Owners of private pools want floor and walls cleaned without a cable in the water or a hose to a pump room. They need a tracked pool-cleaning robot with a laser turret for finding its way, and a charging dock that stands beside the pool. One adult carries the robot, empties its debris and sets it on the dock with wet hands, with no lead to plug in. Children use the same pool.

The water is chlorinated or salted, up to 35 °C, and the robot also stands in the sun. The dock is fed by an existing outdoor adapter: 24 V, 4 A, through a keyed M8 connector.

The maker assembles and tests pool and garden appliances. It buys from the usual machining, sheet-metal, casting, plastics, rubber, extrusion, coating and electronics suppliers.

| Target | Value |
|---|---|
| Volume | 5,000 a year |
| Robot size, length × width × height | at most 450 × 460 × 340 mm |
| Robot mass, drained | at most 12 kg |
| Working depth | 5 m |
| Protection | robot IP68, dock IP23 |
| Travel speed | at least 10 m/min |
| Water filtered | 25 m³/h, grit over 0.2 mm held back |
| Debris | at least 3 l, 2 kg wet |
| Mean electrical power | at most 250 W |
| Cleaning time per charge | 3 h |
| Recharge | at most 8 h |
| Walls | climbs wet tile, grip 0.3 to 0.5 |
| Lift by the handle, full of water | 200 N |
| Knock on the turret | 100 N |
| Handle height on the dock | at least 400 mm |
| Fingers | cannot reach fast-moving parts from above or from the debris space |
| Works cost, robot and dock | at most €550 |

**Design reasoning**

**What the pool does to the robot**

At 5 m the water presses with 0.5 bar. On a wall, only grip and the pumps hold the robot, so its weight in water must be small. Out of the water it weighs 10 kg, and the 200 N lift covers as much water again. Everything wetted must bear chlorine and salt, so I allow only plastics, rubber and 316 stainless steel there.

**One water path, two pumps**

Water enters a slot in the floor, rises into a basket, passes its mesh, flows forward and leaves upward through the deck. The upward jets press the tracks onto whatever surface the robot is on.

A single pump would save a motor. With the area of two 62 mm ducts it needs one of 62 × √2 = 88 mm, but the deck is only 86 mm long between nose and lid tray, and the turret wants the same place. So two pumps stand at the sides, 167 mm apart, with the turret between them.

At 25 m³/h the water passes the two impeller rings (59 mm outside, 12.8 mm hub) at 1.3 m/s. The jets then push with 6.9 kg/s × 1.3 m/s = 9 N. At a grip of 0.3, 5 N of weight on a wall needs 5/0.3 = 17 N, so suction under the floor skirt must add the other 8 N.

**Weight in water and the step onto the wall**

Battery and motors sit toward the front, so closed-cell foam fills the free bays there. I estimate that about 5 N of weight remains, acting 60 mm ahead of the rear axle.

To rear up, the front wheels must climb by friction. With the wall contact 362 mm ahead of the rear contact and 66 mm up, μ(362μ + 66)/(1 + μ²) = 60, so μ = 0.35. The pumps stop during this step, because their jets would hold the nose down.

**Drive and brushes from two gearmotors**

Each track has a 0.75 N m gearmotor. Its 17-tooth pinion runs in a 68-tooth ring gear inside the large wheel, a ratio of 4. After losses the wheel gets about 2.7 N m. At 31 rpm and a belt radius of 61.5 mm the robot travels 12 m/min.

Separate brush motors would add two gearmotors and two shaft seals. The cost aim rules them out, so the wheels drive the brushes:

- The front brush takes a 20-tooth gear from the right ring gear and turns at 105 rpm.
- The rear brush turns with the left small wheel at 60 rpm.
- Each brush is driven from one side only. A brush tied to both tracks would stop them from turning at different speeds, and the robot steers that way. The right rear wheel therefore runs free.

I allow 0.4 N m for the front brush, which is 1.4 N m at the wheel. Climbing with 5 N adds 0.3 N m in all, so 2.7 N m leaves about 1 N m for belt friction, the lips round the pinion shanks and turning, which is to be tested.

A jam is limited to 1.5 N m at the pinion, or 118 N on a tooth. Over a face of 8 mm at module 1.5 that gives about 33 MPa, against some 60 MPa at which acetal yields. Its fatigue and wear in warm chlorinated water are to be tested. The pinion runs in a bore of the side frame and floats on a splined steel hub, so the frame alone sets the gear mesh.

**One dry box**

Battery, main board, charger, gearmotors and pump motors share one box, with four shaft seals, one cord gasket, and O-rings under its sockets and motor screws. Separate pods would need more joints and sealed leads between them.

Die-cast aluminium would shed heat well, but it needs a coating that survives salt water and scratches. Moulded glass-filled PBT needs no finishing and costs less. Its end wall, 92 mm wide and 3.5 mm thick, sees about 0.45 × 0.05 × 92²/3.5² = 16 MPa at 5 m.

PBT conducts poorly, so a 1.5 mm aluminium sheet lies dry under the 3 mm cover and spreads the heat of pump motors, charger and computer. Pool water flows over the other side.

**Battery against mass**

Six cells in series give 21.6 V × 11 Ah = 238 Wh at 1.4 kg. Pumps, drives and electronics at rated load take about 229 W. Three hours at that load would need 690 Wh and 2.7 kg more, which breaks the 12 kg limit. I keep the small pack for now; long runs then need slower pumps, which the buyer has yet to decide on.

**Looking round from the turret**

Spinning the whole laser needs slip rings. Instead the laser stands still and looks up through a hollow motor that turns a mirror. A smoked polycarbonate window covers it.

Four posts, 4 mm thick at the foot, carry the cap. Alone they would see up to 25 N × 43.5 mm/2 over 6.3 mm³, or 87 MPa, in a 100 N knock. That is too much for polycarbonate, so the cap is also glued to the window, which shares the load.

**A dock that needs no aiming**

Charging contacts would be cheaper but would corrode where the robot drips. Two coils, 5 mm apart through the plastic, have no bare metal.

A flat tray would leave the handle 230 mm above the ground. Tilted 55 degrees it is at 480 mm, and 10 kg × 9.81 × sin 55° = 80 N slides the tail into the saddle, where a horn in a V notch centres it.

**Making 5,000 a year**

- Injection moulding suits nearly all plastic parts: ASA for hull and deck, painted ABS for the visible shell, acetal for wheels and gears. Walls are mostly 2 to 4 mm, with draft of about 0.5 to 1 degree.
- The basket is glass-filled PP, for stiffness when the mesh clogs.
- Tracks are moulded endless in TPU, half a percent short, so they stretch on without a tensioner.
- Brush tubes are sawn from PVC profile, brush rings and pinion lips pressed in EPDM.
- The pinion hubs are metal injection moulded, as their splines would be slow to cut.
- Motors, battery, coils, camera, laser, seals and screws are bought.

**Leads, assembly and service**

Four sealed M8 sockets on the box serve keypad, turret, camera and coil. Inside, only the battery and gearmotor leads cross from box to cover, with loops that let the cover stand 100 mm up.

The box is closed and pressure tested first. The chassis then takes floats, pinion lips, side frames and brushes, the box, and wheels and tracks. Nose, turret, basket and shell follow. The owner lifts the bail, opens the lid and pulls out the basket, whose bottom opens. Side covers unclip to reach the tracks.

**Check against the brief**

- Size: met, 398 × 411 × 302 mm.
- Mass: met, 10 kg.
- Depth and IP68: to be tested, box cover included. Dock IP23: to be tested.
- Speed: met at the pack's nominal 21.6 V, 12 m/min; with a nearly flat pack, to be tested.
- Flow: to be tested. Grit: missed for the water that gets in beside the basket. The 0.18 mm mesh is fine enough, but gaps of 0.35 to 0.7 mm along the shell's seams to chassis and nose bypass it. A foam strip that lets air out must close these; its course along the curved seams and the size of its pores are to be worked out, and the hull's other joints must be checked for gaps over 0.2 mm. The basket's gasket leaves 0.35 mm to the tray and must be made wider. The model below still lacks this strip and the wider gasket, which must both be in before its release. The lid's hook slots, 3.6 mm wide, and about 1 mm round the pinion shanks would let in coarser grit, so a cap is glued under each slot, and a rubber lip in the chassis wall grips each shank. The caps have no outlet and the hooks clear their floors by only 1.3 mm, so the owner must rinse out the grit that settles there, or the bail may not shut.
- Debris: volume met, about 3.8 l; the 2 kg load is to be tested.
- Power: met, about 229 W at rated load; the controller limits the mean.
- Cleaning time: missed at full pump power, about one hour. Three hours allow a mean of 79 W, and then the flow falls well short. Question to the buyer: is one hour at full flow enough, or three at less? A 690 Wh pack would bring the robot to 12.7 kg and take 32 Ah/2.4 A = 13 h to recharge.
- Recharge: 11 Ah/2.4 A = 4.6 h plus the final taper, with a cut-off at 6 h; met while the pack is between 0 and 45 °C. In hot sun, charging waits until it cools. A wait over 2 h would miss the 8 h, so it must be measured, and the dock shaded if need be.
- Walls: missed below a grip of 0.35, so the smoothest tile may defeat it. More foam at the front must bring the weight to within 0.3 × (0.3 × 362 + 66)/1.09 = 48 mm of the rear axle; where it fits is to be worked out. As 1 N more at the front axle would put the weight at (5 × 60 + 1 × 296)/6 = 99 mm, the foam must be trimmed on a robot weighed in water. The model below still lacks this added foam, which must be in before its release. Holding on the wall is to be tested.
- Handle load: to be tested; I estimate 20 MPa at worst.
- Turret knock: not shown; the window's share of the load is to be worked out, then tested.
- Handle height: met, 480 mm.
- Fingers: met from above, where the guard's slots are about 4 mm. Met from the debris space: a small hand might reach round pins that stood only on the side toward the basket, so 30 stand all round each inlet. Their gaps are widest at the tips, 2 × 35.5 × sin 6° − 2.8 = 4.6 mm. Slots and gaps are narrower than the 5.6 mm small-child probe of IEC 61032. The flow this costs is to be measured.
- Cost: not costed; parts, labour and tooling must be priced before release. Wheel-driven brushes, the moulded box and tracks without tensioners serve it.

Known trade-offs: the rear brush's tips move at 0.23 m/s against 0.20 m/s of travel, so it rolls more than it scrubs. The impellers are reached only by removing shell, turret and nose. 
Still open: in 35 °C water the hottest board part is estimated at 115 °C of its 125 °C limit. This must be measured, and the part given a better path to the heat spreader if it runs hotter. There is no emergency stop; the power key cuts the drives. As children use the pool, a risk assessment must settle whether that is enough.

design.py (build123d, millimetres) builds the pieces and their assembly, and ends with product, the parts list, where each made piece names the folder of its shop programs. Its other words: bodies: what moves as one, the first standing still; joins: how the copies of a body hold; joints: a tree, each at 0 in the pose drawn; after: joints that move first; holds_by: the pair that keeps a setting, or hand, or load; lifts_off: kept on by its weight, or free to be pulled out; stops: copies that meet at the end of a range; couples: gears, screws, belts and cables; followers: pushed along until they touch; cables: drawn only; order: each copy with the way it comes from, and how far; show: about six seconds of the product at work; comes_out: pulls right out; in_place: wound, tied or threaded where it sits; limbs: a latch, tab or flap that bends as part of its piece; yearly: how many are made in a year; spec: the ratings, loads, sizes and flows of such a product; drives: what moves each axis; tools: tool points with their payload. Part 1 of 4:

FILE: design.py
"""Tracked pool-cleaning robot with a laser turret, lying on its inductive charging dock.

Robot frame: X from the large wheels toward the keypad end, Y across, Z up from the running surface.
Track frame: x and y are the robot's X and Z, z runs outward from the robot's middle plane.
The dock is drawn as it stands on the floor.
"""

import math
from functools import cache

from build123d import *


# Mouldings
wall = 2.5
big_wall = 3.5
draft = 1
fine_draft = 0.5
pilot = {2.9: 2.3, 3.5: 2.8, 4.2: 3.3}  # for ISO 7049 tapping screws
clearance = {2.5: 2.9, 2.9: 3.3, 3: 3.4, 3.5: 3.9, 4.2: 4.6}
lead_in, slip = 0.5, 0.25
pin_d, pin_hole = 3, 3.25  # ISO 8745 and ISO 8746 grooved pins

tilt = 55
docked = Pos(-179, 0, 307) * Rot(0, tilt, 0)

# Tracks
large_r, small_r, wheelbase = 66, 36, 296
large_at, small_at = (0, large_r), (wheelbase, small_r)
tread_h, tread_count, belt_t = 3, 49, 3
belt_z = (164.5, 197.5)
belt_teeth, belt_tooth_h, belt_tooth_z = 99, 4, (181.5, 196)
belt_lugs, belt_lug_h, belt_lug_z = 33, 3, (171.5, 177.5)
belt_short = 1.2  # at each wheel: the belt, of 95 Shore A, is drawn as moulded, half a percent short, and is stretched on to about 25 N
large_teeth, small_teeth = 43, 22
wheel_sink = tread_h + belt_t
web_z = (178, 180.5)
hub_z = (164.8, 190)
axle_d, bush_d, journal_d, brush_bush_d = 20, 24, 20, 25.4
plug_af, stub_af, idler_d, stub_bore = 10, 17, 18, 12.4
running = 0.3
key_w = 3
frame_z, frame_large_r, frame_small_r = (151.5, 163), 55, 27
seat_z = 149
frame_screws, frame_boss_d = [(60, 35), (60, 90), (205, 30), (190, 65)], 9
frame_datum, frame_float = frame_screws[1], 0.6  # the socket next to the pinion locates the side frame, and the other bosses may lie this much nearer or farther
cover_posts, post_d, post_z = [(115, 62), (215, 46)], 12, 199
cover_clips, clip_w, barb = [(85, 42, -1), (245, 41, 1)], 12, 0.7
below_clip = frame_z[1] - wall - 0.1
guide_screws = [(140, 24), (170, 24)]
guide_x = (112, 198)
cover_sink, cover_z, cover_lip, badge_depth = 4.5, (198, 205.5), 1.5, 1.2
badge = [(-13, 88, 9), (269, 52, 22), (286, 24, 4), (15, 34, 22)]

# Ring gear drive
module, backlash = 1.5, 0.3
ring_teeth, pinion_teeth, brush_gear_teeth = 68, 17, 20
gear_z = (165, 173)
pinion_angle, brush_gear_angle = 50, 239.5
pinion_offset, brush_offset = (module * (ring_teeth - teeth) / 2 for teeth in (pinion_teeth, brush_gear_teeth))
pinion_at = (pinion_offset * math.cos(math.radians(pinion_angle)), large_r + pinion_offset * math.sin(math.radians(pinion_angle)))
brush_at = (brush_offset * math.cos(math.radians(brush_gear_angle)), large_r + brush_offset * math.sin(math.radians(brush_gear_angle)))
shank_d, shank_end = 20, 126
shank_lip_d, shank_lip_z = 25, (147, 150)
spline_count, spline_w, spline_d, drive_flat = 6, 2.8, (11.4, 15.2), 3
socket_play, shoulder_d, shoulder_length = 0.3, 4, 3  # the pinion floats on its hub, and the side frame alone centres it

# Brushes
brush_r, brush_hub_r, fin_count, ring_count, ring_length, ring_pitch, fin_slit = 37, 20.5, 12, 10, 28.5, 28.9, 1.5
tube_af, tube_wall = 32, 2.5
tube_end, flange_at = 144.4, 145  # the tube floats 1.2 mm between the plugs' flanges, and the rings 5 in all
plug_flange, spigot_length, washer_t = 2.2, 20, 1.25
flute_count, flute_w, flute_r, flute_wall = 3, 5, 10.5, 2  # in each rear plug; through them the empty tube floods and drains
tunnel_r = brush_r + 2

# Top surface: heights of its control line from the handle to the keypad, and its fall to the sides
crown_x, crown_heights, crown_half, crown_fall = (-90, 350), [249, 262, 241, 257, 213], 175, 6.5

# Shell: at each station the skirt (x, y), the height of the lower crease, the shoulder (x, y, z) and the top (x, y)
shell_stations = [
    ((-60, 163.4), 140, (-55.7, 152, 219), (-54.5, 117)),
    ((-20, 163.4), 146, (-20, 153, 218), (-20, 122)),
    ((30, 163.4), 152, (30, 153.5, 217), (30, 126)),
    ((90, 163.4), 158, (90, 153.5, 215), (90, 127.5)),
    ((150, 163.4), 166, (150, 153.5, 212), (150, 126.5)),
    ((200, 162.6), 171, (200, 153, 209), (200, 124.5)),
    ((238, 159.5), 176, (238, 151, 209), (236, 120)),
    ((268, 151.5), 182, (267, 144, 212), (260, 113)),
    ((294, 135.5), 187, (291, 133, 219), (277, 101)),
    ((309, 113), 190, (305, 112, 227), (288, 85)),
    ((319.5, 80), 188, (316.5, 79, 228), (297, 62)),
    ((326.5, 42), 183, (323, 42, 228), (303, 33)),
    ((329, 0), 181, (325.5, 0, 228), (305, 0)),
]
shell_z, shell_bow, shoulder_blend, top_blend = (100, 262), 7, 16, 1.5
shell_edge = [(29, 134), (56, 126), (100, 119.5), (152, 115), (200, 113), (245, 113), (280, 114.5), (305, 119), (322, 127), (335, 138)]
arm_edge = [(44, 149, 9), (-1, 184), (-30, 208, 30), (-55, 240, 4), (-90, 241)]
opening = [(-42, 0, 800), (-35, -125, 34), (76, -131, 38), (76, 131, 38), (-35, 125, 34)]
handle_corner, edge_blend, opening_bevel, handle_lip_z = 16, 0.8, 1.6, 245
grip_front, grip_half, grip_z, grip_round, grip_wall = (-61.8, -55.8), 114, 230, 7, 3
handle_x, handle_rib, handle_boss_z = -49, 16, 238
grip_screws = [(handle_x, y) for y in (-96, -32, 32, 96)]
lid_x, lid_half, lid_corner, lid_gap = (84.5, 265.3), 132.5, 26, 1
hinge_gap = 1.8
tray_z, tray_front = 215.5, ((88, 210), (75.5, 270))
shell_forks, shell_lead = (150, 220), (141, 206)
wells, well_z = [(132, 121), (235, 121)], 120

# Lid and bail
shoulder_x, tongue_x, tongue_half, tongue_corner = 161.5, 240, 101.5, 17
recess_x, recess_half, recess_corner, scoop_r = 215, 44, 11, 9
bail_x = 168
lid_heel, lid_seal_z, shelf_x = ((lid_x[0], 236), 112), 216.5, 261
lid_axis, bail_axis = (101, 240), (176, 234)
lid_open, bail_open = 109, 106
bail_pin_d, bail_pin_length, lid_rib_z = 5, 60, 222
vent_d, front_vents, side_vent_x = 3, (-80, -30, 30, 80), 200
hinge_y, hinge_t, hinge_screw_x, hinge_peg_x = 126.3, 4, 113, 119.5
detent_root, detent_z, detent_tip = 109.5, (218.7, 220.9), (97.1, 223.9)
hook_x, hook_slot = (166, 182, 189), (180, 211)
hook_room_x, hook_room_z = (164.8, 212), 201  # the hooks swing down to 202.3

# Keypad
keypad_x, keypad_half, keypad_bow, keypad_t = (277.5, 319), 87, 8, 1.8
light_x, light_half = (279.5, 284.5), 84
key_x, key_pitch, key_gap = (287, 302), 38, 1
key_places = [(sum(key_x) / 2, k * key_pitch) for k in (-1, 0, 1)]
key_lip, strap_x, strap_half = 1.2, (284.6, 285.8), 76
keypad_room, keypad_floor_z, cup_wall, cup_floor = (279, 304.5, 80), 207, 1.4, 2
cup_screws = [(sum(key_x) / 2, y) for y in (-55, 55)]
keypad_board_z, keypad_screw_y, keypad_lead_y, switch_h, potting_z = 216, 68, 27.5, 5, 220.6
boot_bore, boot_wall, boot_foot_d, boot_web, boot_pip, boot_lift = 9.6, 1, 13.6, 0.6, (3.4, 0.6), 0.3

floor_z, rim_z, chassis_half = 12, 136, 151
chassis_x, chassis_rear_r, chassis_bow = (-39, 319), 270, 28
nose_rim = [(-45, 0), (-42, 55), (-35, 98), (-22, 129), (0, 150), (30, 158.5)]
lap_gap, lead_d = 0.35, 3.5
flare_in, flare_down = 30, 42
intake_x, intake_half = (135, 180), 87
throat_z, throat_lean, throat_play = 52, 4, 0.6  # a basket that is put in the wrong way round stands on the throat, 21 too high for the lid to shut
skirt_out, skirt_t, skirt_z = 13, 2, 7
skirt_screws = [(x, y) for x in (intake_x[0] - 6, intake_x[1] + 6) for y in (-70, 70)]
drain_flap, inlet_flap, flap_t, peg_pitch, peg_edge = (32, 62, 2), (43.5, 87, 3), 1.5, 28, 4  # length, width and pegs of each flap
drain_at = (199, 99)
chassis_forks, chassis_lead = (150, 185), (-138, 26)
coil_x, coil_size, coil_wall = 226, (48, 120, 6), 2.5
rest_x, rest_play, fore_ramp_y, aft_ramp_y = (157, 232), 0.8, 60, 70
notch_x, notch_half, notch_z, notch_angle = 285, 3.5, 116, 40
box_feet = [(x, y, z) for x, z in ((30, 62.5), (86, 19)) for y in (-90, 0, 90)]
foot_d, foot_h, rib_h = 9, 10.5, 8
static_port, barb_d, barb_h = (-51, 0), 3.4, 9

# Nose and outlet deck: half outlines at rising heights
nose_rows = [
    (168, [(-41, 0), (-38, 55), (-31, 97), (-18, 126), (2, 145), (30, 153), (60, 154.5), (95, 154.5)]),
    (208, [(-28, 0), (-25, 55), (-20, 95), (-10, 120), (7, 137), (31, 145), (60, 146), (95, 146)]),
    (254, [(-7, 0), (-6, 55), (-4, 92), (0, 111), (12, 122), (32, 125.5), (60, 126), (95, 126)]),
]
deck_drop, deck_end = wall + 0.3, 79
pod_x, pod_half, pod_z, pod_lean = -59.5, 27, 208, 1
camera_z, lens_d, camera_screws = 188, 18, [(-40, -17), (-40, 17)]
turret_x = 36
grille_size, grille_corner, pad_r, pad_z = (72, 246), 32, 52, 250.5
louvre_ys, louvre_t, louvre_z, collar_z = [58, 72, 86, 100, 113], 2.6, 237, 235
pump_y, duct_d, duct_z, guard_pitch = 83.5, 62, 203, 5.4
deck_wells = [(turret_x + x, y) for x in (-26, 26) for y in (-24, 24)]

# Turret, about its own axis
flange_r, flange_flat, flange_z, flange_rim = 48, 36.5, 253.5, 3.5
turret_r, turret_bore, collar_top, spigot_top = 26.5, 22, 263, 270
cup_z, motor_plate_z, motor_plate_t = 224, 243, 1.5
ranger_size, ranger_lens_d, turret_lead_x = (18, 18, 12), 14, -16
cap_r, cap_flat, cap_z = 38.5, 32.5, (298.5, 302)
turret_screws = [(x, y) for x in (-18, 18) for y in (-40, 40)]
guard_posts, guard_post_d, post_collar = [(x, y) for x in (-10, 10) for y in (-34, 34)], 4, 1.5
post_glue = 0.15  # the glue line round each guard post's foot
plate_screw_r, stator_screw_r, post_foot = 18.2, 11.5, pad_z + 1.2
motor_plate_size, motor_plate_corner = (24, 43), 11
motor_plate_holes = [(ranger_lens_d + 1, 0)] + [(clearance[d], side * r) for d, r in ((2.9, plate_screw_r), (2.5, stator_screw_r)) for side in (-1, 1)]
scan_motor_d, scan_motor_bore, scan_motor_h = 30, 15, 14
mirror_size, mirror_z = (24, 21, 1), 279

# Sealed motor box
box_x, box_half, box_corner, box_wall = (-2, 97), 118, 6.5, 3.5
box_z, box_step, box_draft = (29.5, 178), (40, 73), 0.8
box_flange, box_flange_t, box_screw_out = 11, 4.5, 6.7
cord_d, groove_w, groove_depth = 3, 4, 2.3
cover_t, spreader_t, cover_ribs, cover_rib_h = 3, 1.5, (-57, -24, 24, 57), 7
cover_ceiling = box_z[1] + spreader_t
cover_top = cover_ceiling + cover_t
box_ribs = range(-80, 81, 40)
box_screws = [(x, y) for x in (box_x[0] - box_screw_out, box_x[1] + box_screw_out) for y in range(-100, 101, 40)]
box_screws += [(x, side * (box_half + box_screw_out)) for x in (7, 47.5, 88) for side in (-1, 1)]
gearmotor_d, gearmotor_length, gearmotor_face, drive_shaft_d, drive_shaft_end = 36, 88, 113, 8, 139
pump_d, pump_length, pump_shaft_d = 57, 62, 6
motor_screw_r, motor_pilot_d, seal_d, seal_t, seal_boss = 14.5, 12, 16, 5, 6
impeller_d, impeller_z, blade_count = 59, (207, 223), 3
battery_x, battery_half, battery_h = (47, 89), 101, 78
battery_z = box_z[0] + box_wall
legs, leg_w, leg_t = [(80, -84), (80, 84)], 15, 3
fence_r, fence_angles = 35.5, range(0, 360, 12)
leg_end = battery_z + battery_h + 2.4  # squeezes a 3 mm pad by a fifth
ports = [(79, y) for y in (-45, -12, 12, 45)]
port_turns, port_d, port_length, plug_h, plug_reach = (-90, 180, 180, 90), 10, 10, 15.5, 24
sensor_at, hose_d, hose_bend, hose_z = (12, 0), (3, 5), 10, (170, 206)
spreader_x, spreader_half, pilot_boss_d = (4, 87), 112, 18
fin_x, fin_half, fin_z, vision_z = 89.3, 30, 126, 148
main_board_x, main_board_half, main_board_z, board_t = (3, 68), 53, 155, 1.6
main_board_screws = [(x, y) for x in (7, 64) for y in (-49, 49)]
board_boss_d, board_boss_core_z = 7.6, 169
charge_board_x, charge_board_half, charge_board_screws, gap_pad_t = (24, 68), 42, [(46, -38), (46, 38)], 1.5
charge_board_z = box_z[1] - gap_pad_t - board_t
deck_boss_z = cover_top + 11
sockets = {
    "battery": (59, 0), "thermistor": (63.5, 9.5), "left motor": (14, -7.5), "right motor": (14, 7.5), "left pump": (36, -47), "right pump": (36, 47),
    "turret": (63.5, 21.5), "keypad": (63.5, 36.5), "charger": (63.5, -17), "vision": (63.5, -35), "depth": (7, -37)}
charge_sockets = {"coil": (59, -24), "output": (59, 21)}

# Floats of 100 g/l foam, all at the front: in water the robot weighs about 5 N, 60 ahead of its rear axle, and so rears up a wall at a grip of 0.35.
# Its buoyancy acts above its weight and rights it, and on the floor the pumps' jets press its nose down
float_x, float_z, nose_float_z, nose_float_leg_y = 10, (77, 165), (206, 232.5), 90
side_float_x, side_float_y, side_float_z = (37, 113), 118.5, 165
low_float_x, low_float_half = (10, 38.5), 141

# Basket
basket_x, basket_half, basket_corner, basket_wall = (122, 255), 101, 10, 2
basket_z, basket_flange, basket_step = (36, 212), 2, 3.5
door_z, chimney_z, door_lip_z = 31, 62, 45
outer_lip, outer_lip_z = 2.3, (39, 42)  # its reach beyond the basket's rim, and its height at the hinge and elsewhere
door_seal_w, door_seal_t = 2.3, 3.4  # sponge rubber, which the basket's rim squeezes by 26%
latch_z, latch_w, latch_t, catch_w, catch_h = (49, 56, 67), 56, 1.8, 17, 1.6
mesh_size, mesh_z, mesh_t, mesh_y = (84, 136), 130, 0.3, 45
mesh_bar, basket_rib_t, basket_rib_out, basket_rib_z = 4, 2.4, 4.5, (44, 72)
window_size = ((mesh_size[0] - 3 * mesh_bar) / 2, (mesh_size[1] - 4 * mesh_bar) / 3)
basket_mid = sum(basket_x) / 2
carrier_z, carrier_h, carrier_web = 204, 8, 16
collar_foot = carrier_z - carrier_h / 2 - basket_wall
hoop_z = [mesh_z + way * (window_size[1] + mesh_bar) / 2 for way in (-1, 1)] + [collar_foot + 0.6]
door_axis, door_open, eye_w, eye_r = (124.5, 38), 125, 5.2, 3.7
lug_y, door_eye_w = (88, 91), 8
inlet_flap_x, inlet_flap_y, flap_open = intake_x[0] + 5.5, inlet_flap[1] / 2 + 0.1, 75
gasket_t, gasket_skirt = 6.5, 3.1  # soft sponge rubber, which the lid squeezes by 31%

# Dock
dock_length, dock_half, dock_h, dock_foot = 289, 161, 190, 1
dock_wall, dock_back_t = 4, 3
dock_side_lean, dock_front_lean, dock_corner = 1.8, 19.3, 22
dock_shoulder, dock_well_r, saddle_r = 128, small_r + 1, 286
dock_back = [(-144.5, 0), (-135.5, 46, 8), (-105, 51, 18), (-102, 80, 30), (-139, 156, 12)]
lamp_at, lamp_d = (70, 34), 5.1
dock_pad_z, dock_pad_half = 152, 66
rail_x, rail_y, horn_x = (-97, -64), (126, 140), (63, 78)
dock_screws, dock_post_z = [(x, side * y) for x, y in ((-62, 120), (80, 138)) for side in (-1, 1)], 108
dock_base_z, dock_rib = 3, 12
dock_feet = [(x, y) for x in (-115, 115) for y in (-135, 135)]
inlet_at, inlet_x = (-60, 72), -101
dock_board_at, dock_board_size, dock_board_z = (69, 22), (86, 76), 15
dock_sockets = {"supply": (32, -1), "coil": (32, 40), "lamp": (98, 55)}
dock_board_screws = [(dock_board_at[0] + x, dock_board_at[1] + y) for x in (-39, 39) for y in (-34, 34)]


def tan(degrees):
    return math.tan(math.radians(degrees))


def polar(r, degrees):
    return (r * math.cos(math.radians(degrees)), r * math.sin(math.radians(degrees)))


def outline(corners):
    """A flat face through corners (x, y) or (x, y, radius)."""
    points, runs = [Vector(c[0], c[1]) for c in corners], []
    for k, corner in enumerate(corners):
        here = points[k]
        if len(corner) < 3:
            runs.append((here, None, here))
            continue
        back, on = (points[k - 1] - here).normalized(), (points[(k + 1) % len(points)] - here).normalized()
        half = math.radians(back.get_angle(on)) / 2
        leg = corner[2] / math.tan(half)
        runs.append((here + back * leg, here + (back + on).normalized() * (corner[2] / math.sin(half) - corner[2]), here + on * leg))
    edges = []
    for (start, middle, end), following in zip(runs, runs[1:] + runs[:1]):
        if middle is not None:
            edges.append(Edge.make_three_point_arc(start, middle, end))
        if (following[0] - end).length > 1e-6:
            edges.append(Edge.make_line(end, following[0]))
    return Face(Wire(edges))


def oblong(x0, x1, y0, y1, r=0):
    return outline([(x, y, r) if r else (x, y) for x, y in ((x0, y0), (x1, y0), (x1, y1), (x0, y1))])


def hexagon(af):
    return outline([polar(af / math.sqrt(3), 60 * k) for k in range(6)])


def disc(d, flat=None):
    """A round face; with flat, cut off that far above its centre."""
    if flat is None:
        return Face(Wire.make_circle(d / 2))
    x = math.sqrt(d * d / 4 - flat * flat)
    return Face(Wire([Edge.make_three_point_arc((x, flat), (0, -d / 2), (-x, flat)), Edge.make_line((-x, flat), (x, flat))]))


def grown(face, by):
    return Face(face.outer_wire().offset_2d(by, kind=Kind.INTERSECTION)) if by else face


def prism(face, z0, z1, angle=0):
    """The face at z0, drawn to z1; it narrows on the way by the draft angle."""
    solid = Solid.extrude(face.moved(Pos(0, 0, z0)), (0, 0, z1 - z0))
    if not angle:
        return solid
    walls = [f for f in solid.faces() if abs(f.normal_at().Z) < 0.5]
    return solid.draft(walls, Plane((0, 0, z0), z_dir=(0, 0, z1 - z0)), angle)


def block(x0, x1, y0, y1, z0, z1, angle=0, r=0):
    return prism(oblong(x0, x1, y0, y1, r), z0, z1, angle)


def peg(at, d, z0, z1, angle=fine_draft, lead=0):
    """A round boss or hole, d across at z0, that narrows toward z1, where it may end in a lead-in chamfer."""
    start, length = Plane((at[0], at[1], z0), x_dir=(1, 0, 0), z_dir=(0, 0, z1 - z0)), abs(z1 - z0)
    tip = d / 2 - length * tan(angle)
    if lead:
        return turned([(0, 0), (d / 2, 0), (tip + lead * tan(angle), length - lead), (tip - lead, length), (0, length)]).moved(start.location)
    return Solid.make_cone(d / 2, tip, length, start) if angle else Solid.make_cylinder(d / 2, length, start)


def mouth(at, d, z, way):
    """The lead-in chamfer of a bore that opens at z, upward (1) or downward (-1)."""
    return peg(at, d + 2 * lead_in + 0.4, z + way * 0.2, z - way * (lead_in + 0.3), 45)


def flared(plan, rows):
    """A funnel through the plan, grown by so much at each height."""
    return Solid.make_loft([plan(grow).outer_wire().moved(Pos(0, 0, z)) for z, grow in rows], ruled=True)


def drilled(at, d, z0, z1):
    """A blind hole that ends in the drill's point."""
    depth = abs(z1 - z0)
    return turned([(0, -1), (d / 2, -1), (d / 2, depth), (0, depth + d / 2 / tan(59))]).moved(Plane((*at, z0), x_dir=(1, 0, 0), z_dir=(0, 0, z1 - z0)).location)


def web(side, y, root):
    """A rib with the side view (x, z), this thick at its foot, that thins as it rises."""
    foot = min(z for _, z in side)
    return Solid.make_loft([Wire.make_polygon([(x, y + way * (root / 2 - (z - foot) * tan(fine_draft)), z) for x, z in side]) for way in (-1, 1)], ruled=True)


def across(face, y0, y1, angle=0):
    """A side view (x, z), drawn from y0 to y1."""
    return prism(face, -y0, -y1, angle).moved(Plane.XZ.location)


def cross_peg(at, d, y0, y1, angle=0, lead=0):
    """A pin or hole along Y through the point (x, z)."""
    return peg(at, d, -y0, -y1, angle, lead).moved(Plane.XZ.location)


def long_peg(at, d, x0, x1):
    """A pin or hole along X through the point (y, z)."""
    return peg(at, d, x0, x1, 0).moved(Plane.YZ.location)


def turned(profile):
    """A half section (r, z), revolved about Z."""
    return Solid.revolve(outline(profile).moved(Plane.XZ.location), 360, Axis.Z)


def both(*solids):
    return [copy for solid in solids for copy in (solid, solid.mirror(Plane.XZ))]


def sides(points):
    return [(x, side * y) for x, y in points for side in (-1, 1)]


def around(solid, count, start=0):
    return [solid.rotate(Axis.Z, start + 360 * k / count) for k in range(count)]


def common(first, *others):
    for other in others:
        first = Part(first.intersect(other).solids())
    return first


def cut(*solids):
    add(list(solids), mode=Mode.SUBTRACT)


def trim(solid):
    add(solid, mode=Mode.INTERSECT)


def stepped_in(points, by):
    """Points of a line that runs clockwise round the robot, moved inward."""
    moved = []
    for k, point in enumerate(points):
        before, after = points[max(k - 1, 0)], points[min(k + 1, len(points) - 1)]
        way = Vector(after[0] - before[0], after[1] - before[1]).normalized()
        if abs(point[1]) < 1e-6:
            way = Vector(0, 1 if point[0] < 100 else -1)
        moved.append((point[0] + way.Y * by, point[1] - way.X * by, *point[2:]))
    return moved


def spacing(points):
    steps = [0]
    for a, b in zip(points, points[1:]):
        steps.append(steps[-1] + math.dist(a[:2], b[:2]))
    return steps


def mirrored(points):
    return [(x, -y, *rest) for x, y, *rest in reversed(points)]


def between(rows, x):
    """The height of a line of (x, z) points at x."""
    x = min(max(x, rows[0][0]), rows[-1][0])
    return next(z0 + (z1 - z0) * (x - x0) / (x1 - x0) for (x0, z0), (x1, z1) in zip(rows, rows[1:]) if x <= x1)


# ---------------------------------------------------------------- shell, lid and keypad


def crown_z(x, y=0):
    t, order = (x - crown_x[0]) / (crown_x[1] - crown_x[0]), len(crown_heights) - 1
    return sum(math.comb(order, k) * t**k * (1 - t) ** (order - k) * z for k, z in enumerate(crown_heights)) - crown_fall * (y / crown_half) ** 2


@cache
def crown(drop=0):
    """All that lies under the top surface, lowered by drop."""
    step = (crown_x[1] - crown_x[0]) / (len(crown_heights) - 1)
    net = [[(crown_x[0] + k * step, y, z + rise - drop) for y, rise in ((-crown_half, -crown_fall), (0, crown_fall), (crown_half, -crown_fall))] for k, z in enumerate(crown_heights)]
    return Solid.extrude(Face.make_bezier_surface(net), (0, 0, -200))


def blend(before, here, after, r):
    """Start, middle and end of the round that takes a corner's place."""
    here = Vector(here)
    back, on = (Vector(before) - here).normalized(), (Vector(after) - here).normalized()
    leg = r / tan(back.get_angle(on) / 2)
    return [tuple(here + step * leg) for step in (back, (back + on) / 4, on)]


@cache
def shell_body(inside=0):
    """The shell's skirt, flank and shoulder, a wall's thickness in if asked."""
    # Below its crease the flank has 1 degree of draft, where it would lean in
    skirt = [(*s[0], shell_z[0]) for s in shell_stations]
    crease = [stepped_in(skirt, (s[1] - shell_z[0]) * tan(draft))[k][:2] + (s[1],) for k, s in enumerate(shell_stations)]
    shoulder = [(x, y, z - 0.3 * inside) for _, _, (x, y, z), _ in shell_stations]
    top = [(*s[3], shell_z[1]) for s in shell_stations]
    halves = [stepped_in(half, inside * slope) for half, slope in ((skirt, 1), (crease, 1), (shoulder, 1), (top, 1.2))]
    halves[2:3] = map(list, zip(*[blend(*corner, shoulder_blend - inside) for corner in zip(*halves[1:])]))
    steps, rings = spacing(skirt + mirrored(skirt[:-1])), []
    for half in halves:
        x, y, z = half[0]
        half[0] = (x + inside, y, z)
        front = Edge.make_three_point_arc((x + inside, -y, z), (x + inside - shell_bow, 0, z), half[0])
        rings.append(Wire([Edge.make_spline(half + mirrored(half[:-1]), parameters=steps), front]))
    bands = [Shell.make_loft(rings[:3], ruled=True), Shell.make_loft(rings[2:5]), Shell.make_loft(rings[4:], ruled=True)]
    body = Solid(Shell([Face(rings[0]), *[face for band in bands for face in band.faces()], Face(rings[-1])]))
    corners = [body.edges().sort_by_distance((Vector(halves[-2][0]) + Vector(halves[-1][0])) / 2)[0]]
    corners.append(body.edges().sort_by_distance(corners[0].mirror(Plane.XZ) @ 0.5)[0])
    return body.fillet(handle_corner - inside, corners)


def under_shell(rise=0):
    """What lies below the shell's lower edge and ahead of its arms."""
    edge = [(x, z + rise) for x, z in shell_edge]
    arm = outline([edge[0], *[(c[0], c[1] + rise, *c[2:]) for c in arm_edge], (-90, 60), (360, 60), (360, edge[-1][1]), edge[-1]])
    chord = arm.edges().sort_by_distance(Vector(*edge[0]) * 0.5 + Vector(*edge[-1]) * 0.5)[0]
    return across(Face(Wire([*(e for e in arm.edges() if not e.is_same(chord)), Edge.make_spline(edge)])), -200, 200)


def lid_outline(grow=0, front=None):
    x0, x1, y, r = front or lid_x[0], lid_x[1] + grow, lid_half + grow, lid_corner + grow
    return outline([(x0, -y), (x1, -y, r), (x1, y, r), (x0, y)])


def basket_outline(grow=0):
    return oblong(basket_x[0] - grow, basket_x[1] + grow, -basket_half - grow, basket_half + grow, basket_corner + grow)


def keypad_outline(grow=0):
    with BuildSketch() as plate:
        with BuildLine():
            corner = (keypad_x[1] - keypad_bow, keypad_half - 2)
            Polyline((corner[0], -corner[1]), (keypad_x[0], -keypad_half), (keypad_x[0], keypad_half), corner)
            ThreePointArc(corner, (keypad_x[1], 0), (corner[0], -corner[1]))
        make_face()
        fillet(plate.vertices().group_by(Axis.X)[0], 5)
        fillet(plate.vertices().group_by(Axis.X)[-1], 9)
    return grown(plate.face(), grow)


def keypad_pocket(grow=0, drop=0):
    x0, x1, half = keypad_room
    return block(x0 - grow, x1 + grow, -half - grow, half + grow, 240, keypad_floor_z - drop, draft, 4 + grow)


def keypad_posts():
    """What the keypad's board stands on."""
    props = sides([(x, y) for x in (285, 299) for y in (12, 44)])
    return [peg(at, 6.5, keypad_floor_z - 1, keypad_board_z, draft) for at in keypad_board_screws + cup_screws] + [peg(at, 3.5, keypad_board_z, keypad_floor_z - 1, -draft) for at in props]


def tray_room(grow=0, front=70):
    """The recess that the lid lies in."""
    return prism(lid_outline(lid_gap - 0.3 + grow, front), tray_z - grow, shell_z[1], -fine_draft)


def behind_deck(shift=0):
    """What lies behind the tray's front edge."""
    (x0, z0), (x1, z1) = tray_front
    return across(outline([(x0 + shift, z0), (300, z0), (300, z1), (x1 + shift, z1)]), -150, 150)


def crown_face(body):
    return body.faces().filter_by(GeomType.BEZIER).sort_by(lambda face: face.center().Z - crown_z(face.center().X, face.center().Y))[-1]


def cradle_window():
    seat = keypad_floor_z - cup_floor
    return block(keypad_room[0] + 2, keypad_room[1] + cup_wall + running, keypad_lead_y - 17, keypad_lead_y + 17, seat + 1, seat - 3, r=4)


def make_shell():
    with BuildPart() as shell:
        add(common(shell_body(), crown()))
        fillet(shell.faces().filter_by(GeomType.BEZIER).edges(), top_blend)
        cut(common(shell_body(big_wall), crown(wall)), under_shell())
        inner = common(shell_body(wall / 2), crown(wall / 2))
        # Handle: a lip along the opening's front edge; a rib and bosses for the grip
        lip = common(prism(grown(outline(opening), grip_wall), shell_z[1], 225, fine_draft), block(-70, -20, -grip_half - 1, grip_half + 1, shell_z[1], handle_lip_z, 3))
        rib = block(handle_x - 1.2, handle_x + 1.2, -140, 140, 254, 225, fine_draft) - crown(handle_rib)
        rib -= [peg(at, 11.5, handle_boss_z, 220, -draft) for at in grip_screws]
        add([common(solid, inner) for solid in (lip, rib, *[peg(at, 6.8, 254, handle_boss_z) for at in grip_screws])])
        cut(prism(outline(opening), 254, 225, -fine_draft), *[peg(at, pilot[2.9], handle_boss_z - 1, handle_boss_z + 8.5, 0) for at in grip_screws])
        chamfer(crown_face(shell).inner_wires()[0].edges(), opening_bevel)
        # Tray under the lid
        add(common(prism(lid_outline(lid_gap + wall - 0.3, 70), tray_z - wall, shell_z[1], -fine_draft), behind_deck(), inner) - tray_room())
        cut(common(tray_room(), block(lid_x[0] - hinge_gap, 300, -150, 150, 200, 270)))
        cut(prism(basket_outline(basket_flange + gasket_skirt + lap_gap), tray_z - wall - 1, tray_z + 1))
        add([peg(at, 15, tray_z - 1, well_z, draft) for at in sides(wells)])
        cut(*[peg(at, 10.4, tray_z + 1, well_z + 15, draft) for at in sides(wells)], *[peg(at, pilot[4.2], well_z - 1, well_z + 16, 0) for at in sides(wells)])
        cut(*both(block(*hook_slot, lid_half - 3.3, lid_half + 0.3, tray_z - wall - 1, tray_z + 1)))
        cut(*[peg(at, d, tray_z - wall - 1, tray_z + 1, 0) for x, d in ((hinge_screw_x, clearance[2.9]), (hinge_peg_x, 3.2)) for at in sides([(x, hinge_y)])])
        # Forks for the keypad's lead
        y, z = shell_lead
        add([common(block(x - 0.6, x + 0.6, lid_half + 2.2, 160, z - 5, 250, -fine_draft), inner) - block(x - 2, x + 2, y - lead_d / 2, y + lead_d / 2, z - 6, z + lead_d / 2) for x in shell_forks])
        # Rebate and cradle for the keypad, with a window for its plug, through which it also drains
        seat = keypad_floor_z - cup_floor
        add([common(prism(keypad_outline(2), 240, 210, draft), inner) - crown(keypad_t + wall), common(keypad_pocket(cup_wall + running + 2, 2 * cup_floor), inner)])
        cut(prism(keypad_outline(0.2), 210, 245) - crown(keypad_t), keypad_pocket(cup_wall + running, cup_floor))
        cut(cradle_window(), *[peg(at, clearance[2.9], seat + 1, seat - 3, 0) for at in cup_screws])
    return shell.part


def grip_body(inside=0):
    """A bar between the handle's front face and its opening, rounded below for the fingers."""
    (middle, end), half = grip_front, grip_half + 4
    with BuildSketch() as plan:
        with BuildLine():
            ThreePointArc((end + inside, -half), (middle + inside, 0), (end + inside, half))
            Polyline((end + inside, half), (0, half), (0, -half), (end + inside, -half))
        make_face()
        add(grown(outline(opening), inside + 0.2), mode=Mode.SUBTRACT)
    bar = prism(plan.face(), handle_lip_z + bool(inside), grip_z + inside, draft)
    return bar.fillet(grip_round - inside, bar.faces().sort_by(Axis.Z)[0].edges().filter_by(GeomType.LINE, reverse=True) + bar.faces().sort_by(Axis.Z)[0].edges().filter_by(GeomType.LINE).filter_by(lambda edge: edge.length > 40))


def under_handle(rise=0):
    """What lies below the handle's front wall and below its lip."""
    return under_shell(rise) + block(handle_x, 0, -200, 200, 200, handle_lip_z + rise)


def make_handle_grip():
    """Cemented along both seams, it closes the handle to a box; its ends are open, so that it floods and drains."""
    with BuildPart() as grip:
        add(grip_body())
        cut(grip_body(grip_wall))
        trim(common(under_handle(), block(-70, 0, -grip_half, grip_half, handle_lip_z + 1, 220, draft)))
        # Wells for the screws
        add([common(peg(at, 10.4, handle_boss_z, grip_z, -draft), grip_body(1)) for at in grip_screws])
        cut(*[peg(at, 6.4, handle_boss_z - wall, grip_z - 1, -draft) for at in grip_screws], *[peg(at, clearance[2.9], grip_z, handle_boss_z + 1, 0) for at in grip_screws])
    return grip.part


def tongue_outline(inside=0):
    """The lid's raised panel: full width at the hinge, narrower inside the bail, with the finger recess."""
    half = [(lid_x[0] - 20 * bool(inside), lid_half - inside), (shoulder_x - inside, lid_half - inside), (shoulder_x - inside, tongue_half - inside, 7 + inside)]
    half += [(tongue_x - inside, tongue_half - inside, tongue_corner - inside), (tongue_x - inside, recess_half + inside, 4 - inside), (recess_x - inside, recess_half + inside, recess_corner + inside)]
    return outline(half + mirrored(half))


def lid_body(inside=0):
    return common(prism(tongue_outline(inside), lid_seal_z - 3, 256, fine_draft), crown(inside))


def under_lid(rise=0):
    """What lies below the lid's skirts, which rise toward the hinge so that they clear the tray as it opens."""
    (x0, z0), x1 = lid_heel
    return across(outline([(60, z0 + rise), (x0, z0 + rise), (x1, lid_seal_z + rise), (280, lid_seal_z + rise), (280, 200), (60, 200)]), -150, 150)


def lid_vents(reach=1):
    """Holes just under the lid's ceiling, which let the air out of lid and basket as the robot sinks: those at the front, and one at a side."""
    level = lambda x, y: crown_z(x, y) - wall - vent_d / 2 - 0.8
    front = [long_peg((y, level(basket_x[0], y)), vent_d, basket_x[0] - reach, basket_x[0] + 2.5) for y in front_vents]
    return front, cross_peg((side_vent_x, level(side_vent_x, tongue_half)), vent_d, tongue_half - wall - 1, tongue_half + reach)


def finger_scoop(grow=0):
    """What the rounded bottom of the finger recess leaves standing in its corners."""
    floor, x, y = lid_seal_z + wall - grow, recess_x - grow, recess_half + grow
    room = block(x, tongue_x + 20, -y, y, floor, 260, r=recess_corner + grow)
    return block(x - 2, tongue_x - 4, -y - 2, y + 2, floor - 2, floor + scoop_r + grow) - room.fillet(scoop_r + grow, room.edges().group_by(Axis.Z)[0])


bail_pin_end = lid_half - 0.3 - bail_pin_length


def make_lid():
    with BuildPart() as lid:
        add(lid_body())
        fillet(crown_face(lid).edges(), edge_blend)
        cut(under_lid())
        # Shelf under the bail and floor of the finger recess
        add(block(recess_x - 12, shelf_x, -tongue_half + 0.1, tongue_half - 0.1, lid_seal_z, lid_seal_z + wall, r=basket_corner + 4))
        add(finger_scoop(0.2))
        cut(lid_body(wall), finger_scoop(wall - 0.2))
        # Walls that press the gasket onto the basket, and ribs
        inner = lid_body(wall / 2)
        rim = prism(basket_outline(0.4), lid_seal_z, 256, -fine_draft) - prism(basket_outline(-1.8), lid_seal_z - 1, 257, fine_draft)
        ribs = [block(basket_x[0] - 1, recess_x + 10, y - 0.6, y + 0.6, 237, 256, -fine_draft) for y in (-60, 0, 60)]
        add([common(solid, inner) for solid in (common(rim, block(100, shoulder_x + 6, -120, 120, 200, 260)), *ribs)])
        # Two eyes for each bail pin, on a deep rib that takes the hooks' pull across the lid
        x, z = bail_axis
        eyes = both(*[block(x - 5, x + 5, y0, y1, z - 5.5, 256, -fine_draft) for y0, y1 in ((tongue_half - 4.5, tongue_half - 1), (bail_pin_end, bail_pin_end + 3))])
        add([common(solid, inner) for solid in (*eyes, block(x + 4, x + 5.3, -tongue_half, tongue_half, lid_rib_z, 256, -fine_draft))])
        cut(*both(cross_peg(lid_axis, pin_hole, lid_half - wall - 0.6, lid_half + 1), cross_peg(bail_axis, bail_pin_d - 0.05, bail_pin_end - 1, tongue_half + 1)))
        front, side = lid_vents()
        cut(*front, *both(side))
    return lid.part


def bail_outline(inside=0):
    x0, y0, x1, y1 = bail_x + inside, tongue_half + lid_gap + inside, tongue_x + lid_gap + inside, lid_half - inside
    half = [(x1, y0, tongue_corner + lid_gap + inside), (x0, y0, 4 - inside), (x0, y1, 3 - inside), (lid_x[1] - inside, y1, lid_corner - inside)]
    return outline(half + mirrored(half))


def bail_body(inside=0):
    return common(prism(bail_outline(inside - 0.1), 205, 256, fine_draft), crown(inside))


def under_bail(rise=0):
    z0, z1 = bail_axis[1] - 6 + rise, lid_seal_z + wall + rise
    return across(outline([(150, z0), (hook_x[2] + 4, z0), (tongue_x - 10, z1), (tongue_x + 6, z1), (lid_x[1] - 1, z1 + 8), (300, z1 + 8), (300, 190), (150, 190)]), -150, 150)


def finger_way(grow=0):
    """The notch in the bail that lets the fingers under it."""
    return block(tongue_x - 1, tongue_x + 6, 3 - recess_half - grow, recess_half - 3 + grow, 210, crown_z(tongue_x) - 5 + grow, 3)


def between_hooks():
    return block(150, 200, wall - lid_half - 0.25, lid_half - wall + 0.25, 200, bail_axis[1], fine_draft)


def make_bail():
    with BuildPart() as bail:
        add(bail_body())
        fillet(crown_face(bail).edges(), edge_blend)
        cut(under_bail(), finger_way(), bail_body(wall))
        # Hooks whose ramps draw the lid down; they bear behind the pivot, so that the gasket's push holds them past centre
        toe, shank, heel = hook_x
        catch = tray_z - wall - 0.35
        hook = outline([(heel + 1, bail_axis[1] - 4), (shank - 6, bail_axis[1] - 4), (shank, tray_z + 3), (shank, catch, 1), (toe + 11, catch), (toe + 6, catch - 2.2), (toe, catch - 7.6), (toe + 1, catch - 9), (heel, catch - 5, 5)])
        add(both(across(hook, lid_half - wall - 0.5, lid_half - 0.3) - between_hooks()))
        cut(*both(cross_peg(bail_axis, bail_pin_d + slip, tongue_half, lid_half + 1)))
    return bail.part


def make_hook_cap():
    """Glued under the tray, it leaves the hook room to swing and keeps grit from passing through the slot."""
    (x0, x1), top = hook_room_x, tray_z - wall
    with BuildPart() as cap:
        add(block(x0 - 2, x1 + 2, -4, 4, top, hook_room_z - 2, draft, 3))
        cut(block(x0, x1, -2, 2, top + 1, hook_room_z, draft, 1))
    return cap.part


def make_hinge_block():
    with BuildPart() as hinge:
        x, z = lid_axis
        reach, lean = crown_z(x, hinge_y) - wall - z, lid_open - 2  # the lid's top falls 2 degrees here
        stop = [Vector(x, z) + Vector(*polar(reach, lean + 90)) + Vector(*polar(run, lean)) for run in (4, -15)]
        # The lid's front edge clicks over the hump of a spring finger, which keeps it open even on the dock's slope
        (low, high), (hump_x, hump_z), heel = detent_z, detent_tip, hinge_peg_x + 2.5
        finger = [(detent_root, stop[1].Y, 1), (detent_root, high, 1), (hump_x + (hump_z - high) / tan(50), high), (hump_x, hump_z, 1), (hump_x - 4, hump_z - 1.2), (hump_x - 4, high), (hump_x - 2, low), (detent_root, low, 1)]
        post = [(detent_root, tray_z), (heel, tray_z), (heel, tray_z + wall), (x + 3.5, z + 3.4, 3), (stop[0].X + 0.2, z + 3.4, 3.8), (stop[1].X, stop[1].Y)]
        add(across(outline(post + finger), -hinge_t / 2, hinge_t / 2))
        add([peg((hinge_screw_x, 0), 6.5, tray_z, tray_z + 10, 0), peg((hinge_peg_x, 0), 3, tray_z + 1, tray_z - wall, 0)])
        cut(peg((hinge_screw_x, 0), pilot[2.9], tray_z - 1, tray_z + 8.5, 0), cross_peg(lid_axis, pin_d - 0.05, -5, 5))
    return hinge.part


def light_outline(grow=0):
    return oblong(light_x[0] - grow, light_x[1] + grow, -light_half - grow, light_half + grow, 2.2 + grow)


def keys_outline(grow=0):
    half = 1.5 * key_pitch + grow
    return outline([(key_x[0] - grow, -half, 2 + grow), (key_x[1] + grow, -half, 6 + grow), (key_x[1] + grow, half, 6 + grow), (key_x[0] - grow, half, 2 + grow)])


def make_keypad():
    with BuildPart() as keypad:
        add(common(prism(keypad_outline(), 210, 245), crown()))
        cut(crown(keypad_t), prism(light_outline(0.1), 210, 245), prism(keys_outline(0.25), 210, 245))
    return keypad.part


def make_light_bar():
    with BuildPart() as bar:
        add(common(prism(light_outline(), 215, 245), crown(-0.3)) - crown(keypad_t))
        # Blade that takes the light from the board
        middle = sum(light_x) / 2 + 0.5
        add(common(block(middle - 1.2, middle + 1.2, -76, 76, potting_z + 0.2, 240, -fine_draft), crown(keypad_t / 2)))
    return bar.part


boot_z = keypad_board_z + board_t
boot_h = switch_h + boot_lift + boot_web + 2 * boot_pip[1]


def boot_body():
    r, top = boot_bore / 2 + boot_wall, boot_h - boot_pip[1]
    return turned([(0, 0), (boot_foot_d / 2, 0), (boot_foot_d / 2, 1), (r, 1), (r - 0.1, top, 0.8), (boot_pip[0] / 2, top), (boot_pip[0] / 2, boot_h), (0, boot_h)])


def make_key_boot():
    """Glued to the board before the resin is poured, it keeps its switch dry. Its web is so small that 5 m of water push with 1.8 N, less than the switch needs."""
    tip = switch_h + boot_lift
    with BuildPart() as boot:
        add(boot_body())
        cut(turned([(0, -1), (boot_bore / 2, -1), (boot_bore / 2 - 0.1, tip + boot_pip[1]), (boot_pip[0] / 2, tip + boot_pip[1]), (boot_pip[0] / 2, tip), (0, tip)]))
    return boot.part


def make_key_strip():
    """Three stiff keys with water on both sides, each of which stands on its boot."""
    with BuildPart() as keys:
        add(common(prism(keys_outline(), 215, 245), crown(-0.3)))
        # Lips under the plate, and a thin strap that links the keys and is glued at its ends
        lips = common(prism(keys_outline(key_lip), 215, 245), block(key_x[0] + 4, 320, -100, 100, 215, 245))
        add(common(lips, crown(keypad_t)))
        cut(*[block(280, 310, y - key_gap / 2, y + key_gap / 2, 215, 245) for y in (-key_pitch / 2, key_pitch / 2)])
        links = [block(*strap_x, -strap_half, strap_half, 215, 245)] + [block(strap_x[0], key_x[0] + 1, y - 2.5, y + 2.5, 215, 245) for _, y in key_places]
        add([common(link, crown(keypad_t)) for link in links])
        cut(crown(keypad_t + key_lip))
        add([common(peg(at, boot_pip[0] + 0.2, boot_z + boot_h, 240, -draft), crown(keypad_t)) for at in key_places])
    return keys.part


def cup_drain(grow=0):
    """A notch in the cup's low wall, just above the resin."""
    return block(keypad_room[1] - 2, keypad_room[1] + 3, keypad_lead_y - 6 - grow, keypad_lead_y + 6 + grow, potting_z + 0.8 - grow, 240, -3)


def make_keypad_cup():
    seat = keypad_floor_z - cup_floor
    with BuildPart() as cup:
        add(common(keypad_pocket(cup_wall, cup_floor), crown(keypad_t)))
        cut(keypad_pocket(), cup_drain())
        add(keypad_posts())
        cut(*[peg(at, pilot[2.9], keypad_board_z + 1, keypad_board_z - 8.5, 0) for at in keypad_board_screws], *[peg(at, pilot[2.9], seat - 1, seat + 8.3, 0) for at in cup_screws])
        cut(peg((sum(key_x) / 2, keypad_lead_y), lead_d + 0.1, keypad_floor_z + 1, seat - 1, 0))
    return cup.part


def make_keypad_potting():
    top = keypad_board_z + board_t
    with BuildPart() as resin:
        add(common(keypad_pocket(), block(250, 330, -100, 100, 200, potting_z)))
        cut(*keypad_posts(), peg((sum(key_x) / 2, keypad_lead_y), lead_d + 0.1, 200, top, 0))
        cut(block(*keypad_board_edges, keypad_board_z, top + 1.5), *[peg(at, 5.7, top, potting_z + 1, 0) for at in keypad_board_screws])
        cut(*[Pos(*at, boot_z) * boot_body() for at in key_places])
    return resin.part


# ---------------------------------------------------------------- chassis and nose


def rim_points():
    """Half of the chassis's rim, which laps inside the shell."""
    skirt = stepped_in([s[0] for s in shell_stations], big_wall + lap_gap + (rim_z - shell_z[0]) * tan(draft))
    return nose_rim + [(60, skirt[3][1])] + skirt[3:]


@cache
def chassis_flare(inside=0):
    rim = rim_points()
    steps, rings = spacing(rim + mirrored(rim[1:-1]) + rim[:1]), []
    knees = [min(between(shell_edge, x) + 1, rim_z - 3) for x, _ in rim]
    for step_in, heights in ((flare_in + 5, [60] * len(rim)), (flare_in, [z - flare_down for z in knees]), (0.4, knees), (0, [rim_z + 2] * len(rim))):
        half = [(x, y, z) for (x, y), z in zip(stepped_in(rim, step_in + inside), heights)]
        rings.append(Wire([Edge.make_spline(half + mirrored(half[1:-1]), periodic=True, parameters=steps)]))
    return Solid.make_loft(rings, ruled=True)


def chassis_outline(inside=0):
    front, rear, half, r = chassis_x[0] + inside, chassis_x[1] - inside, chassis_half - inside, chassis_rear_r - inside
    corner = rear - r + math.sqrt(r**2 - half**2)
    with BuildSketch() as plan:
        with BuildLine():
            ThreePointArc((front + chassis_bow, half), (front, 0), (front + chassis_bow, -half))
            Line((front + chassis_bow, -half), (corner, -half))
            ThreePointArc((corner, -half), (rear, 0), (corner, half))
            Line((corner, half), (front + chassis_bow, half))
        make_face()
        fillet(plan.vertices(), 50 - inside)
    return plan.face()


def chassis_side(z):
    return chassis_half - (rim_z - z) * tan(draft)


def tunnel(at, grow=0):
    """The arch over a brush."""
    r, (x, z) = tunnel_r + grow, at
    spread = r / math.cos(math.radians(2))
    return across(outline([(x - spread - z * tan(2), 0), (x + spread + z * tan(2), 0), (x + spread - r * tan(2), z + r, r - 0.01), (x - spread + r * tan(2), z + r, r - 0.01)]), -200, 200)


def tail_notch(grow=0):
    """The V in the tail that the dock's horn enters; it brings in a robot that is set down 25 mm aside"""
    x, half = notch_x - grow, notch_half + grow * tan(45 - notch_angle / 2)
    half_plan = [(x, half), (chassis_x[1] + 20, half + (chassis_x[1] + 20 - x) * tan(notch_angle))]
    return prism(outline(mirrored(half_plan) + half_plan), notch_z + grow, 60, -draft)


@cache
def chassis_body(inside=0):
    with BuildPart() as body:
        add(prism(chassis_outline(inside), rim_z, floor_z + inside, draft))
        add(chassis_flare(inside * 1.1))
        cut(tunnel(brush_at, min(inside, 3)), tunnel(small_at, min(inside, 3)), tail_notch(min(inside, 3)), block(-100, 400, -200, 200, rim_z, 200))
    return body.part


def pod_outline(inside=0):
    return oblong(pod_x + inside, 0, -pod_half + inside, pod_half - inside, 6 - inside)


def intake_outline(grow=0):
    return oblong(intake_x[0] - grow, intake_x[1] + grow, -intake_half - grow, intake_half + grow, 7 + grow)


def coil_outline(grow=0):
    length, width, _ = coil_size
    return oblong(-length / 2 - grow, length / 2 + grow, -width / 2 - grow, width / 2 + grow, length / 2 - 4 + grow)


def flap_pegs(flap, y=0):
    return [y + (k - (flap[2] - 1) / 2) * peg_pitch for k in range(flap[2])]


def throat_bore(grow=0):
    """The way from the floor up into the basket."""
    step = door_z - 0.8
    return flared(intake_outline, [(floor_z - 1, 1.3 + grow), (step - 4.2, 1 + grow), (step, grow - 3.2), (throat_z + 1, grow - 3.2 - (throat_z + 1 - step) * tan(throat_lean))])

def basket_guides():
    """Rests and ramps that bring the basket's foot over the throat from any side."""
    floor, knee, plan = floor_z + big_wall - 1, door_z + 7, basket_plan(basket_z[0], -outer_lip).bounding_box()
    side, front, back = plan.max.Y + rest_play, plan.min.X - rest_play, plan.max.X + rest_play
    rest = [(side - 4.8, floor), (side + 19, floor), (side + 17, knee + 24), (side + 9, knee + 24), (side + 0.2, knee), (side, door_z), (side - 4.3, door_z)]
    fore_ramp = [(front - 19.5, floor), (front + 0.3, floor), (front - 0.1, knee), (front - 15, knee + 37), (front - 18, knee + 37)]
    aft_ramp = [(back - 6.5, floor), (back + 42, floor), (back + 32, knee + 80), (back + 29, knee + 80), (back + 0.2, knee), (back, door_z), (back - 6, door_z)]
    rests = [web(rest, -x, 2.2).rotate(Axis.Z, 90) for x in rest_x]
    return both(*rests, web(fore_ramp, fore_ramp_y, 2.4), web(aft_ramp, aft_ramp_y, 3.2) - tunnel(small_at, 1.5))


def make_chassis():
    floor = floor_z + big_wall
    with BuildPart() as chassis:
        add(chassis_body())
        # Floor of the camera pod, with the spigot through which the depth sensor feels still water
        add([prism(pod_outline(), rim_z - wall, rim_z), peg(static_port, barb_d, rim_z - 1, rim_z + barb_h, lead=0.3)])
        cut(chassis_body(big_wall), peg(static_port, 1.9, rim_z - wall - 1, rim_z + barb_h + 1))
        # Tapered intake throat, on whose shoulder the basket's door sits
        neck = -0.2 - throat_play
        tip = neck - (throat_z - 1.5 - door_z) * tan(throat_lean)
        add([prism(intake_outline(3.5), door_z, floor - 1, -draft), flared(intake_outline, [(door_z, neck), (throat_z - 1.5, tip), (throat_z, tip - 1.2)])])
        # Coil pocket, basket guides and floor ribs
        ribs = [block(x - 0.9, x + 0.9, -125, 125, floor - 1, floor + rib_h, draft) for x in (40, 108)] + both(*[block(x0, x1, y - 0.9, y + 0.9, floor - 1, floor + rib_h, draft) for x0, x1, y in ((40, 108, 35), (36, 108, 90), (40, 132, 124))])
        fence = common(prism(coil_outline(2.6), floor - 1, floor_z + coil_wall + coil_size[2], draft), block(-40, 20, -80, 80, floor - 1, door_z, draft))
        add([Pos(coil_x, 0) * fence, *basket_guides(), *ribs])
        cut(Pos(coil_x, 0) * prism(coil_outline(0.3), floor_z + coil_wall, door_z, -draft))
        # Forks for the coil's lead
        y, z = chassis_lead
        add([block(x - 1, x + 1, y - 5, y + 5, floor - 1, z + 5, draft) - block(x - 2, x + 2, y - lead_d / 2, y + lead_d / 2, z - lead_d / 2, z + 6) for x in chassis_forks])
        # Posts for the shell, posts with sockets for the motor box's feet, bosses for the skirt
        posts = [(x, y, well_z) for x, y in sides(wells)] + box_feet
        add([peg(at, 14, well_z, floor - 1, -draft) for at in sides(wells)] + [peg((x, y), 14, z + wall, floor - 1, -draft) for x, y, z in box_feet] + [peg(at, 6.5, floor + 7, floor - 1, -draft) for at in skirt_screws])
        cut(*[peg((x, y), 9, z - wall, floor_z - 1, -draft) for x, y, z in posts], *[peg((x, y), foot_d, z, z + 6, -5) for x, y, z in box_feet])
        cut(*[peg((x, y), clearance[4.2], z - 4, z + 1, 0) for x, y, z in posts], *[peg(at, pilot[2.9], floor_z - 1, floor + 5.5, 0) for at in skirt_screws], throat_bore())
        # Windows and peg holes of the drain flaps
        x, pegs = drain_at[0], flap_pegs(drain_flap, drain_at[1])
        cut(*both(*[peg((x, y), 3, floor_z - 1, floor + 1, 0) for y in pegs], *[block(x + 5, x + drain_flap[0] - peg_edge - 3, y - 12.5, y + 12.5, floor_z - 1, floor + 1, r=2) for y in pegs]))
        # Bosses that carry the side frames, and ways for the pinions
        add(both(*[cross_peg(at, frame_boss_d + 0.2, chassis_half - 2.5, frame_z[1] - wall, fine_draft, lead_in) for at in frame_screws]))
        cut(*both(*[cross_peg(at, pilot[3.5], frame_z[1], chassis_half - 2.4) for at in frame_screws]))
        cut(*both(cross_peg(pinion_at, shank_lip_d, chassis_half - 8, chassis_half + 2)))
    return chassis.part


@cache
def nose_body(inside=0):
    rim = rim_points()[:7] + [(95, rim_points()[6][1])]
    steps, rings = spacing(mirrored(rim[1:]) + rim), []
    for z, half in [(rim_z - 1, rim), *nose_rows]:
        half = [(x, y, z) for x, y in stepped_in(half, inside * 1.05)]
        rings.append(Wire([Edge.make_spline(mirrored(half[1:]) + half, parameters=steps), Edge.make_line(half[-1], mirrored(half)[0])]))
    pod = [outline([(pod_x + inside + run * tan(pod_lean), side * (pod_half - inside - run * tan(draft)), 6 - inside) for side in (1, -1)] + [(5, -pod_half + inside + run * tan(draft)), (5, pod_half - inside - run * tan(draft))]).outer_wire().moved(Pos(0, 0, rim_z + run))
           for run in (-1, pod_z - inside - rim_z)]
    with BuildPart() as body:
        add(common(Solid.make_loft(rings), crown(deck_drop + inside)))
        add(Solid.make_loft(pod, ruled=True))
    return body.part


def behind_nose(shift=0):
    return across(outline([(deck_end + shift - 0.2, 262), (deck_end + shift + 3, 120), (130, 120), (130, 262)]), -200, 200)


@cache
def grille_outline():
    """One outlet, about the turret's axis."""
    with BuildSketch() as outlet:
        RectangleRounded(*grille_size, grille_corner)
        Circle(pad_r, mode=Mode.SUBTRACT)
        split(bisect_by=Plane.XZ, keep=Keep.BOTTOM)
        fillet(outlet.vertices().group_by(Axis.Y)[0], 1.5)
    return outlet.face()


ledge_end, ledge_half, ledge_z = 95, lid_half + 3.2, tray_z - wall - lap_gap


def make_nose():
    turret = Pos(turret_x, 0, 0)
    with BuildPart() as nose:
        add(nose_body())
        cut(nose_body(wall))
        inner = nose_body(wall / 2)
        # Bulkhead and fins that close the gap to the shell, so that the pumps draw through the basket
        room = common(shell_body(big_wall + 0.7), crown(deck_drop + 0.2))
        add(common(behind_nose(-wall), inner, block(60, 90, -170, 170, ledge_z - wall, 262)))
        add(common(across(outline([(deck_end - 1.2, 250), (deck_end - 2.2, rim_z), (90, rim_z), (90, 250)]), -170, 170), room) - inner)
        cut(behind_nose(), block(-100, 130, -200, 200, 120, rim_z))
        # Ledge under the tray, and cheeks that meet the tray's sides
        add(block(deck_end, ledge_end, -ledge_half, ledge_half, ledge_z - wall, ledge_z))
        add(both(common(block(70, 92, ledge_half - wall, ledge_half - 0.1, ledge_z - 1, 250, fine_draft), behind_nose(-0.6), room) - behind_deck(-lap_gap)))
        # Turret pad with the rim that its flange lies flush in, outlets and their louvres
        outlet = turret * grille_outline()
        add(prism(turret * flange_outline(flange_rim), pad_z - 3.2, flange_z, draft))
        cut(prism(turret * flange_outline(0.5), pad_z, flange_z + 1, -draft))
        add(both(common(prism(grown(outlet, 2), collar_z, 252, -fine_draft), inner)))
        cut(*both(prism(outlet, collar_z - 1, 255, -fine_draft)))
        louvres = [block(-5, 77, y - louvre_t / 2, y + louvre_t / 2, louvre_z, 252, 1.2) for y in louvre_ys]
        add(both(*[common(louvre, prism(grown(outlet, 1), 230, 255), crown(deck_drop + 0.4)) for louvre in louvres]))
        # Wells down to the motor box, bosses for turret and camera
        add([peg(at, 13, pad_z - 1, deck_boss_z, draft) for at in deck_wells] + [turret * peg(at, 6.5, pad_z - 1, pad_z - 10.5) for at in turret_screws] + [peg(at, 6.5, pod_z - 1, camera_z + 8) for at in camera_screws])
        cut(*[peg(at, 9.2, pad_z + 1, deck_boss_z + wall, draft) for at in deck_wells], *[peg(at, clearance[3.5], deck_boss_z - 1, deck_boss_z + 4, 0) for at in deck_wells])
        cut(*[turret * peg(at, pilot[2.9], pad_z + 1, pad_z - 9, 0) for at in turret_screws], *[peg(at, pilot[2.9], camera_z + 7, camera_z + 17, 0) for at in camera_screws])
        cut(turret * peg((0, 0), 2 * turret_bore + 5.5, pad_z + 1, pad_z - 8, 0), camera_window())
    return nose.part


def camera_window():
    return long_peg((0, camera_z), lens_d + 2 * running, pod_x - 2, pod_x + 6)


# ---------------------------------------------------------------- turret


def flatted(r, flat, corner):
    with BuildSketch() as plan:
        Circle(r)
        Rectangle(2 * flat, 3 * r, mode=Mode.INTERSECT)
        fillet(plan.vertices(), corner)
    return plan.face()


def flange_outline(grow=0):
    return flatted(flange_r + grow, flange_flat + grow / 2, 24 + grow)


def turret_cup():
    return peg((0, 0), 2 * turret_bore + 0.4, spigot_top + 1, cup_z + wall)


def turret_posts():
    return both(peg((0, plate_screw_r), 6, motor_plate_z, cup_z + 1, -draft), block(-2.6, 2.6, plate_screw_r, turret_bore + 1, motor_plate_z - 1, cup_z + 1, -draft))
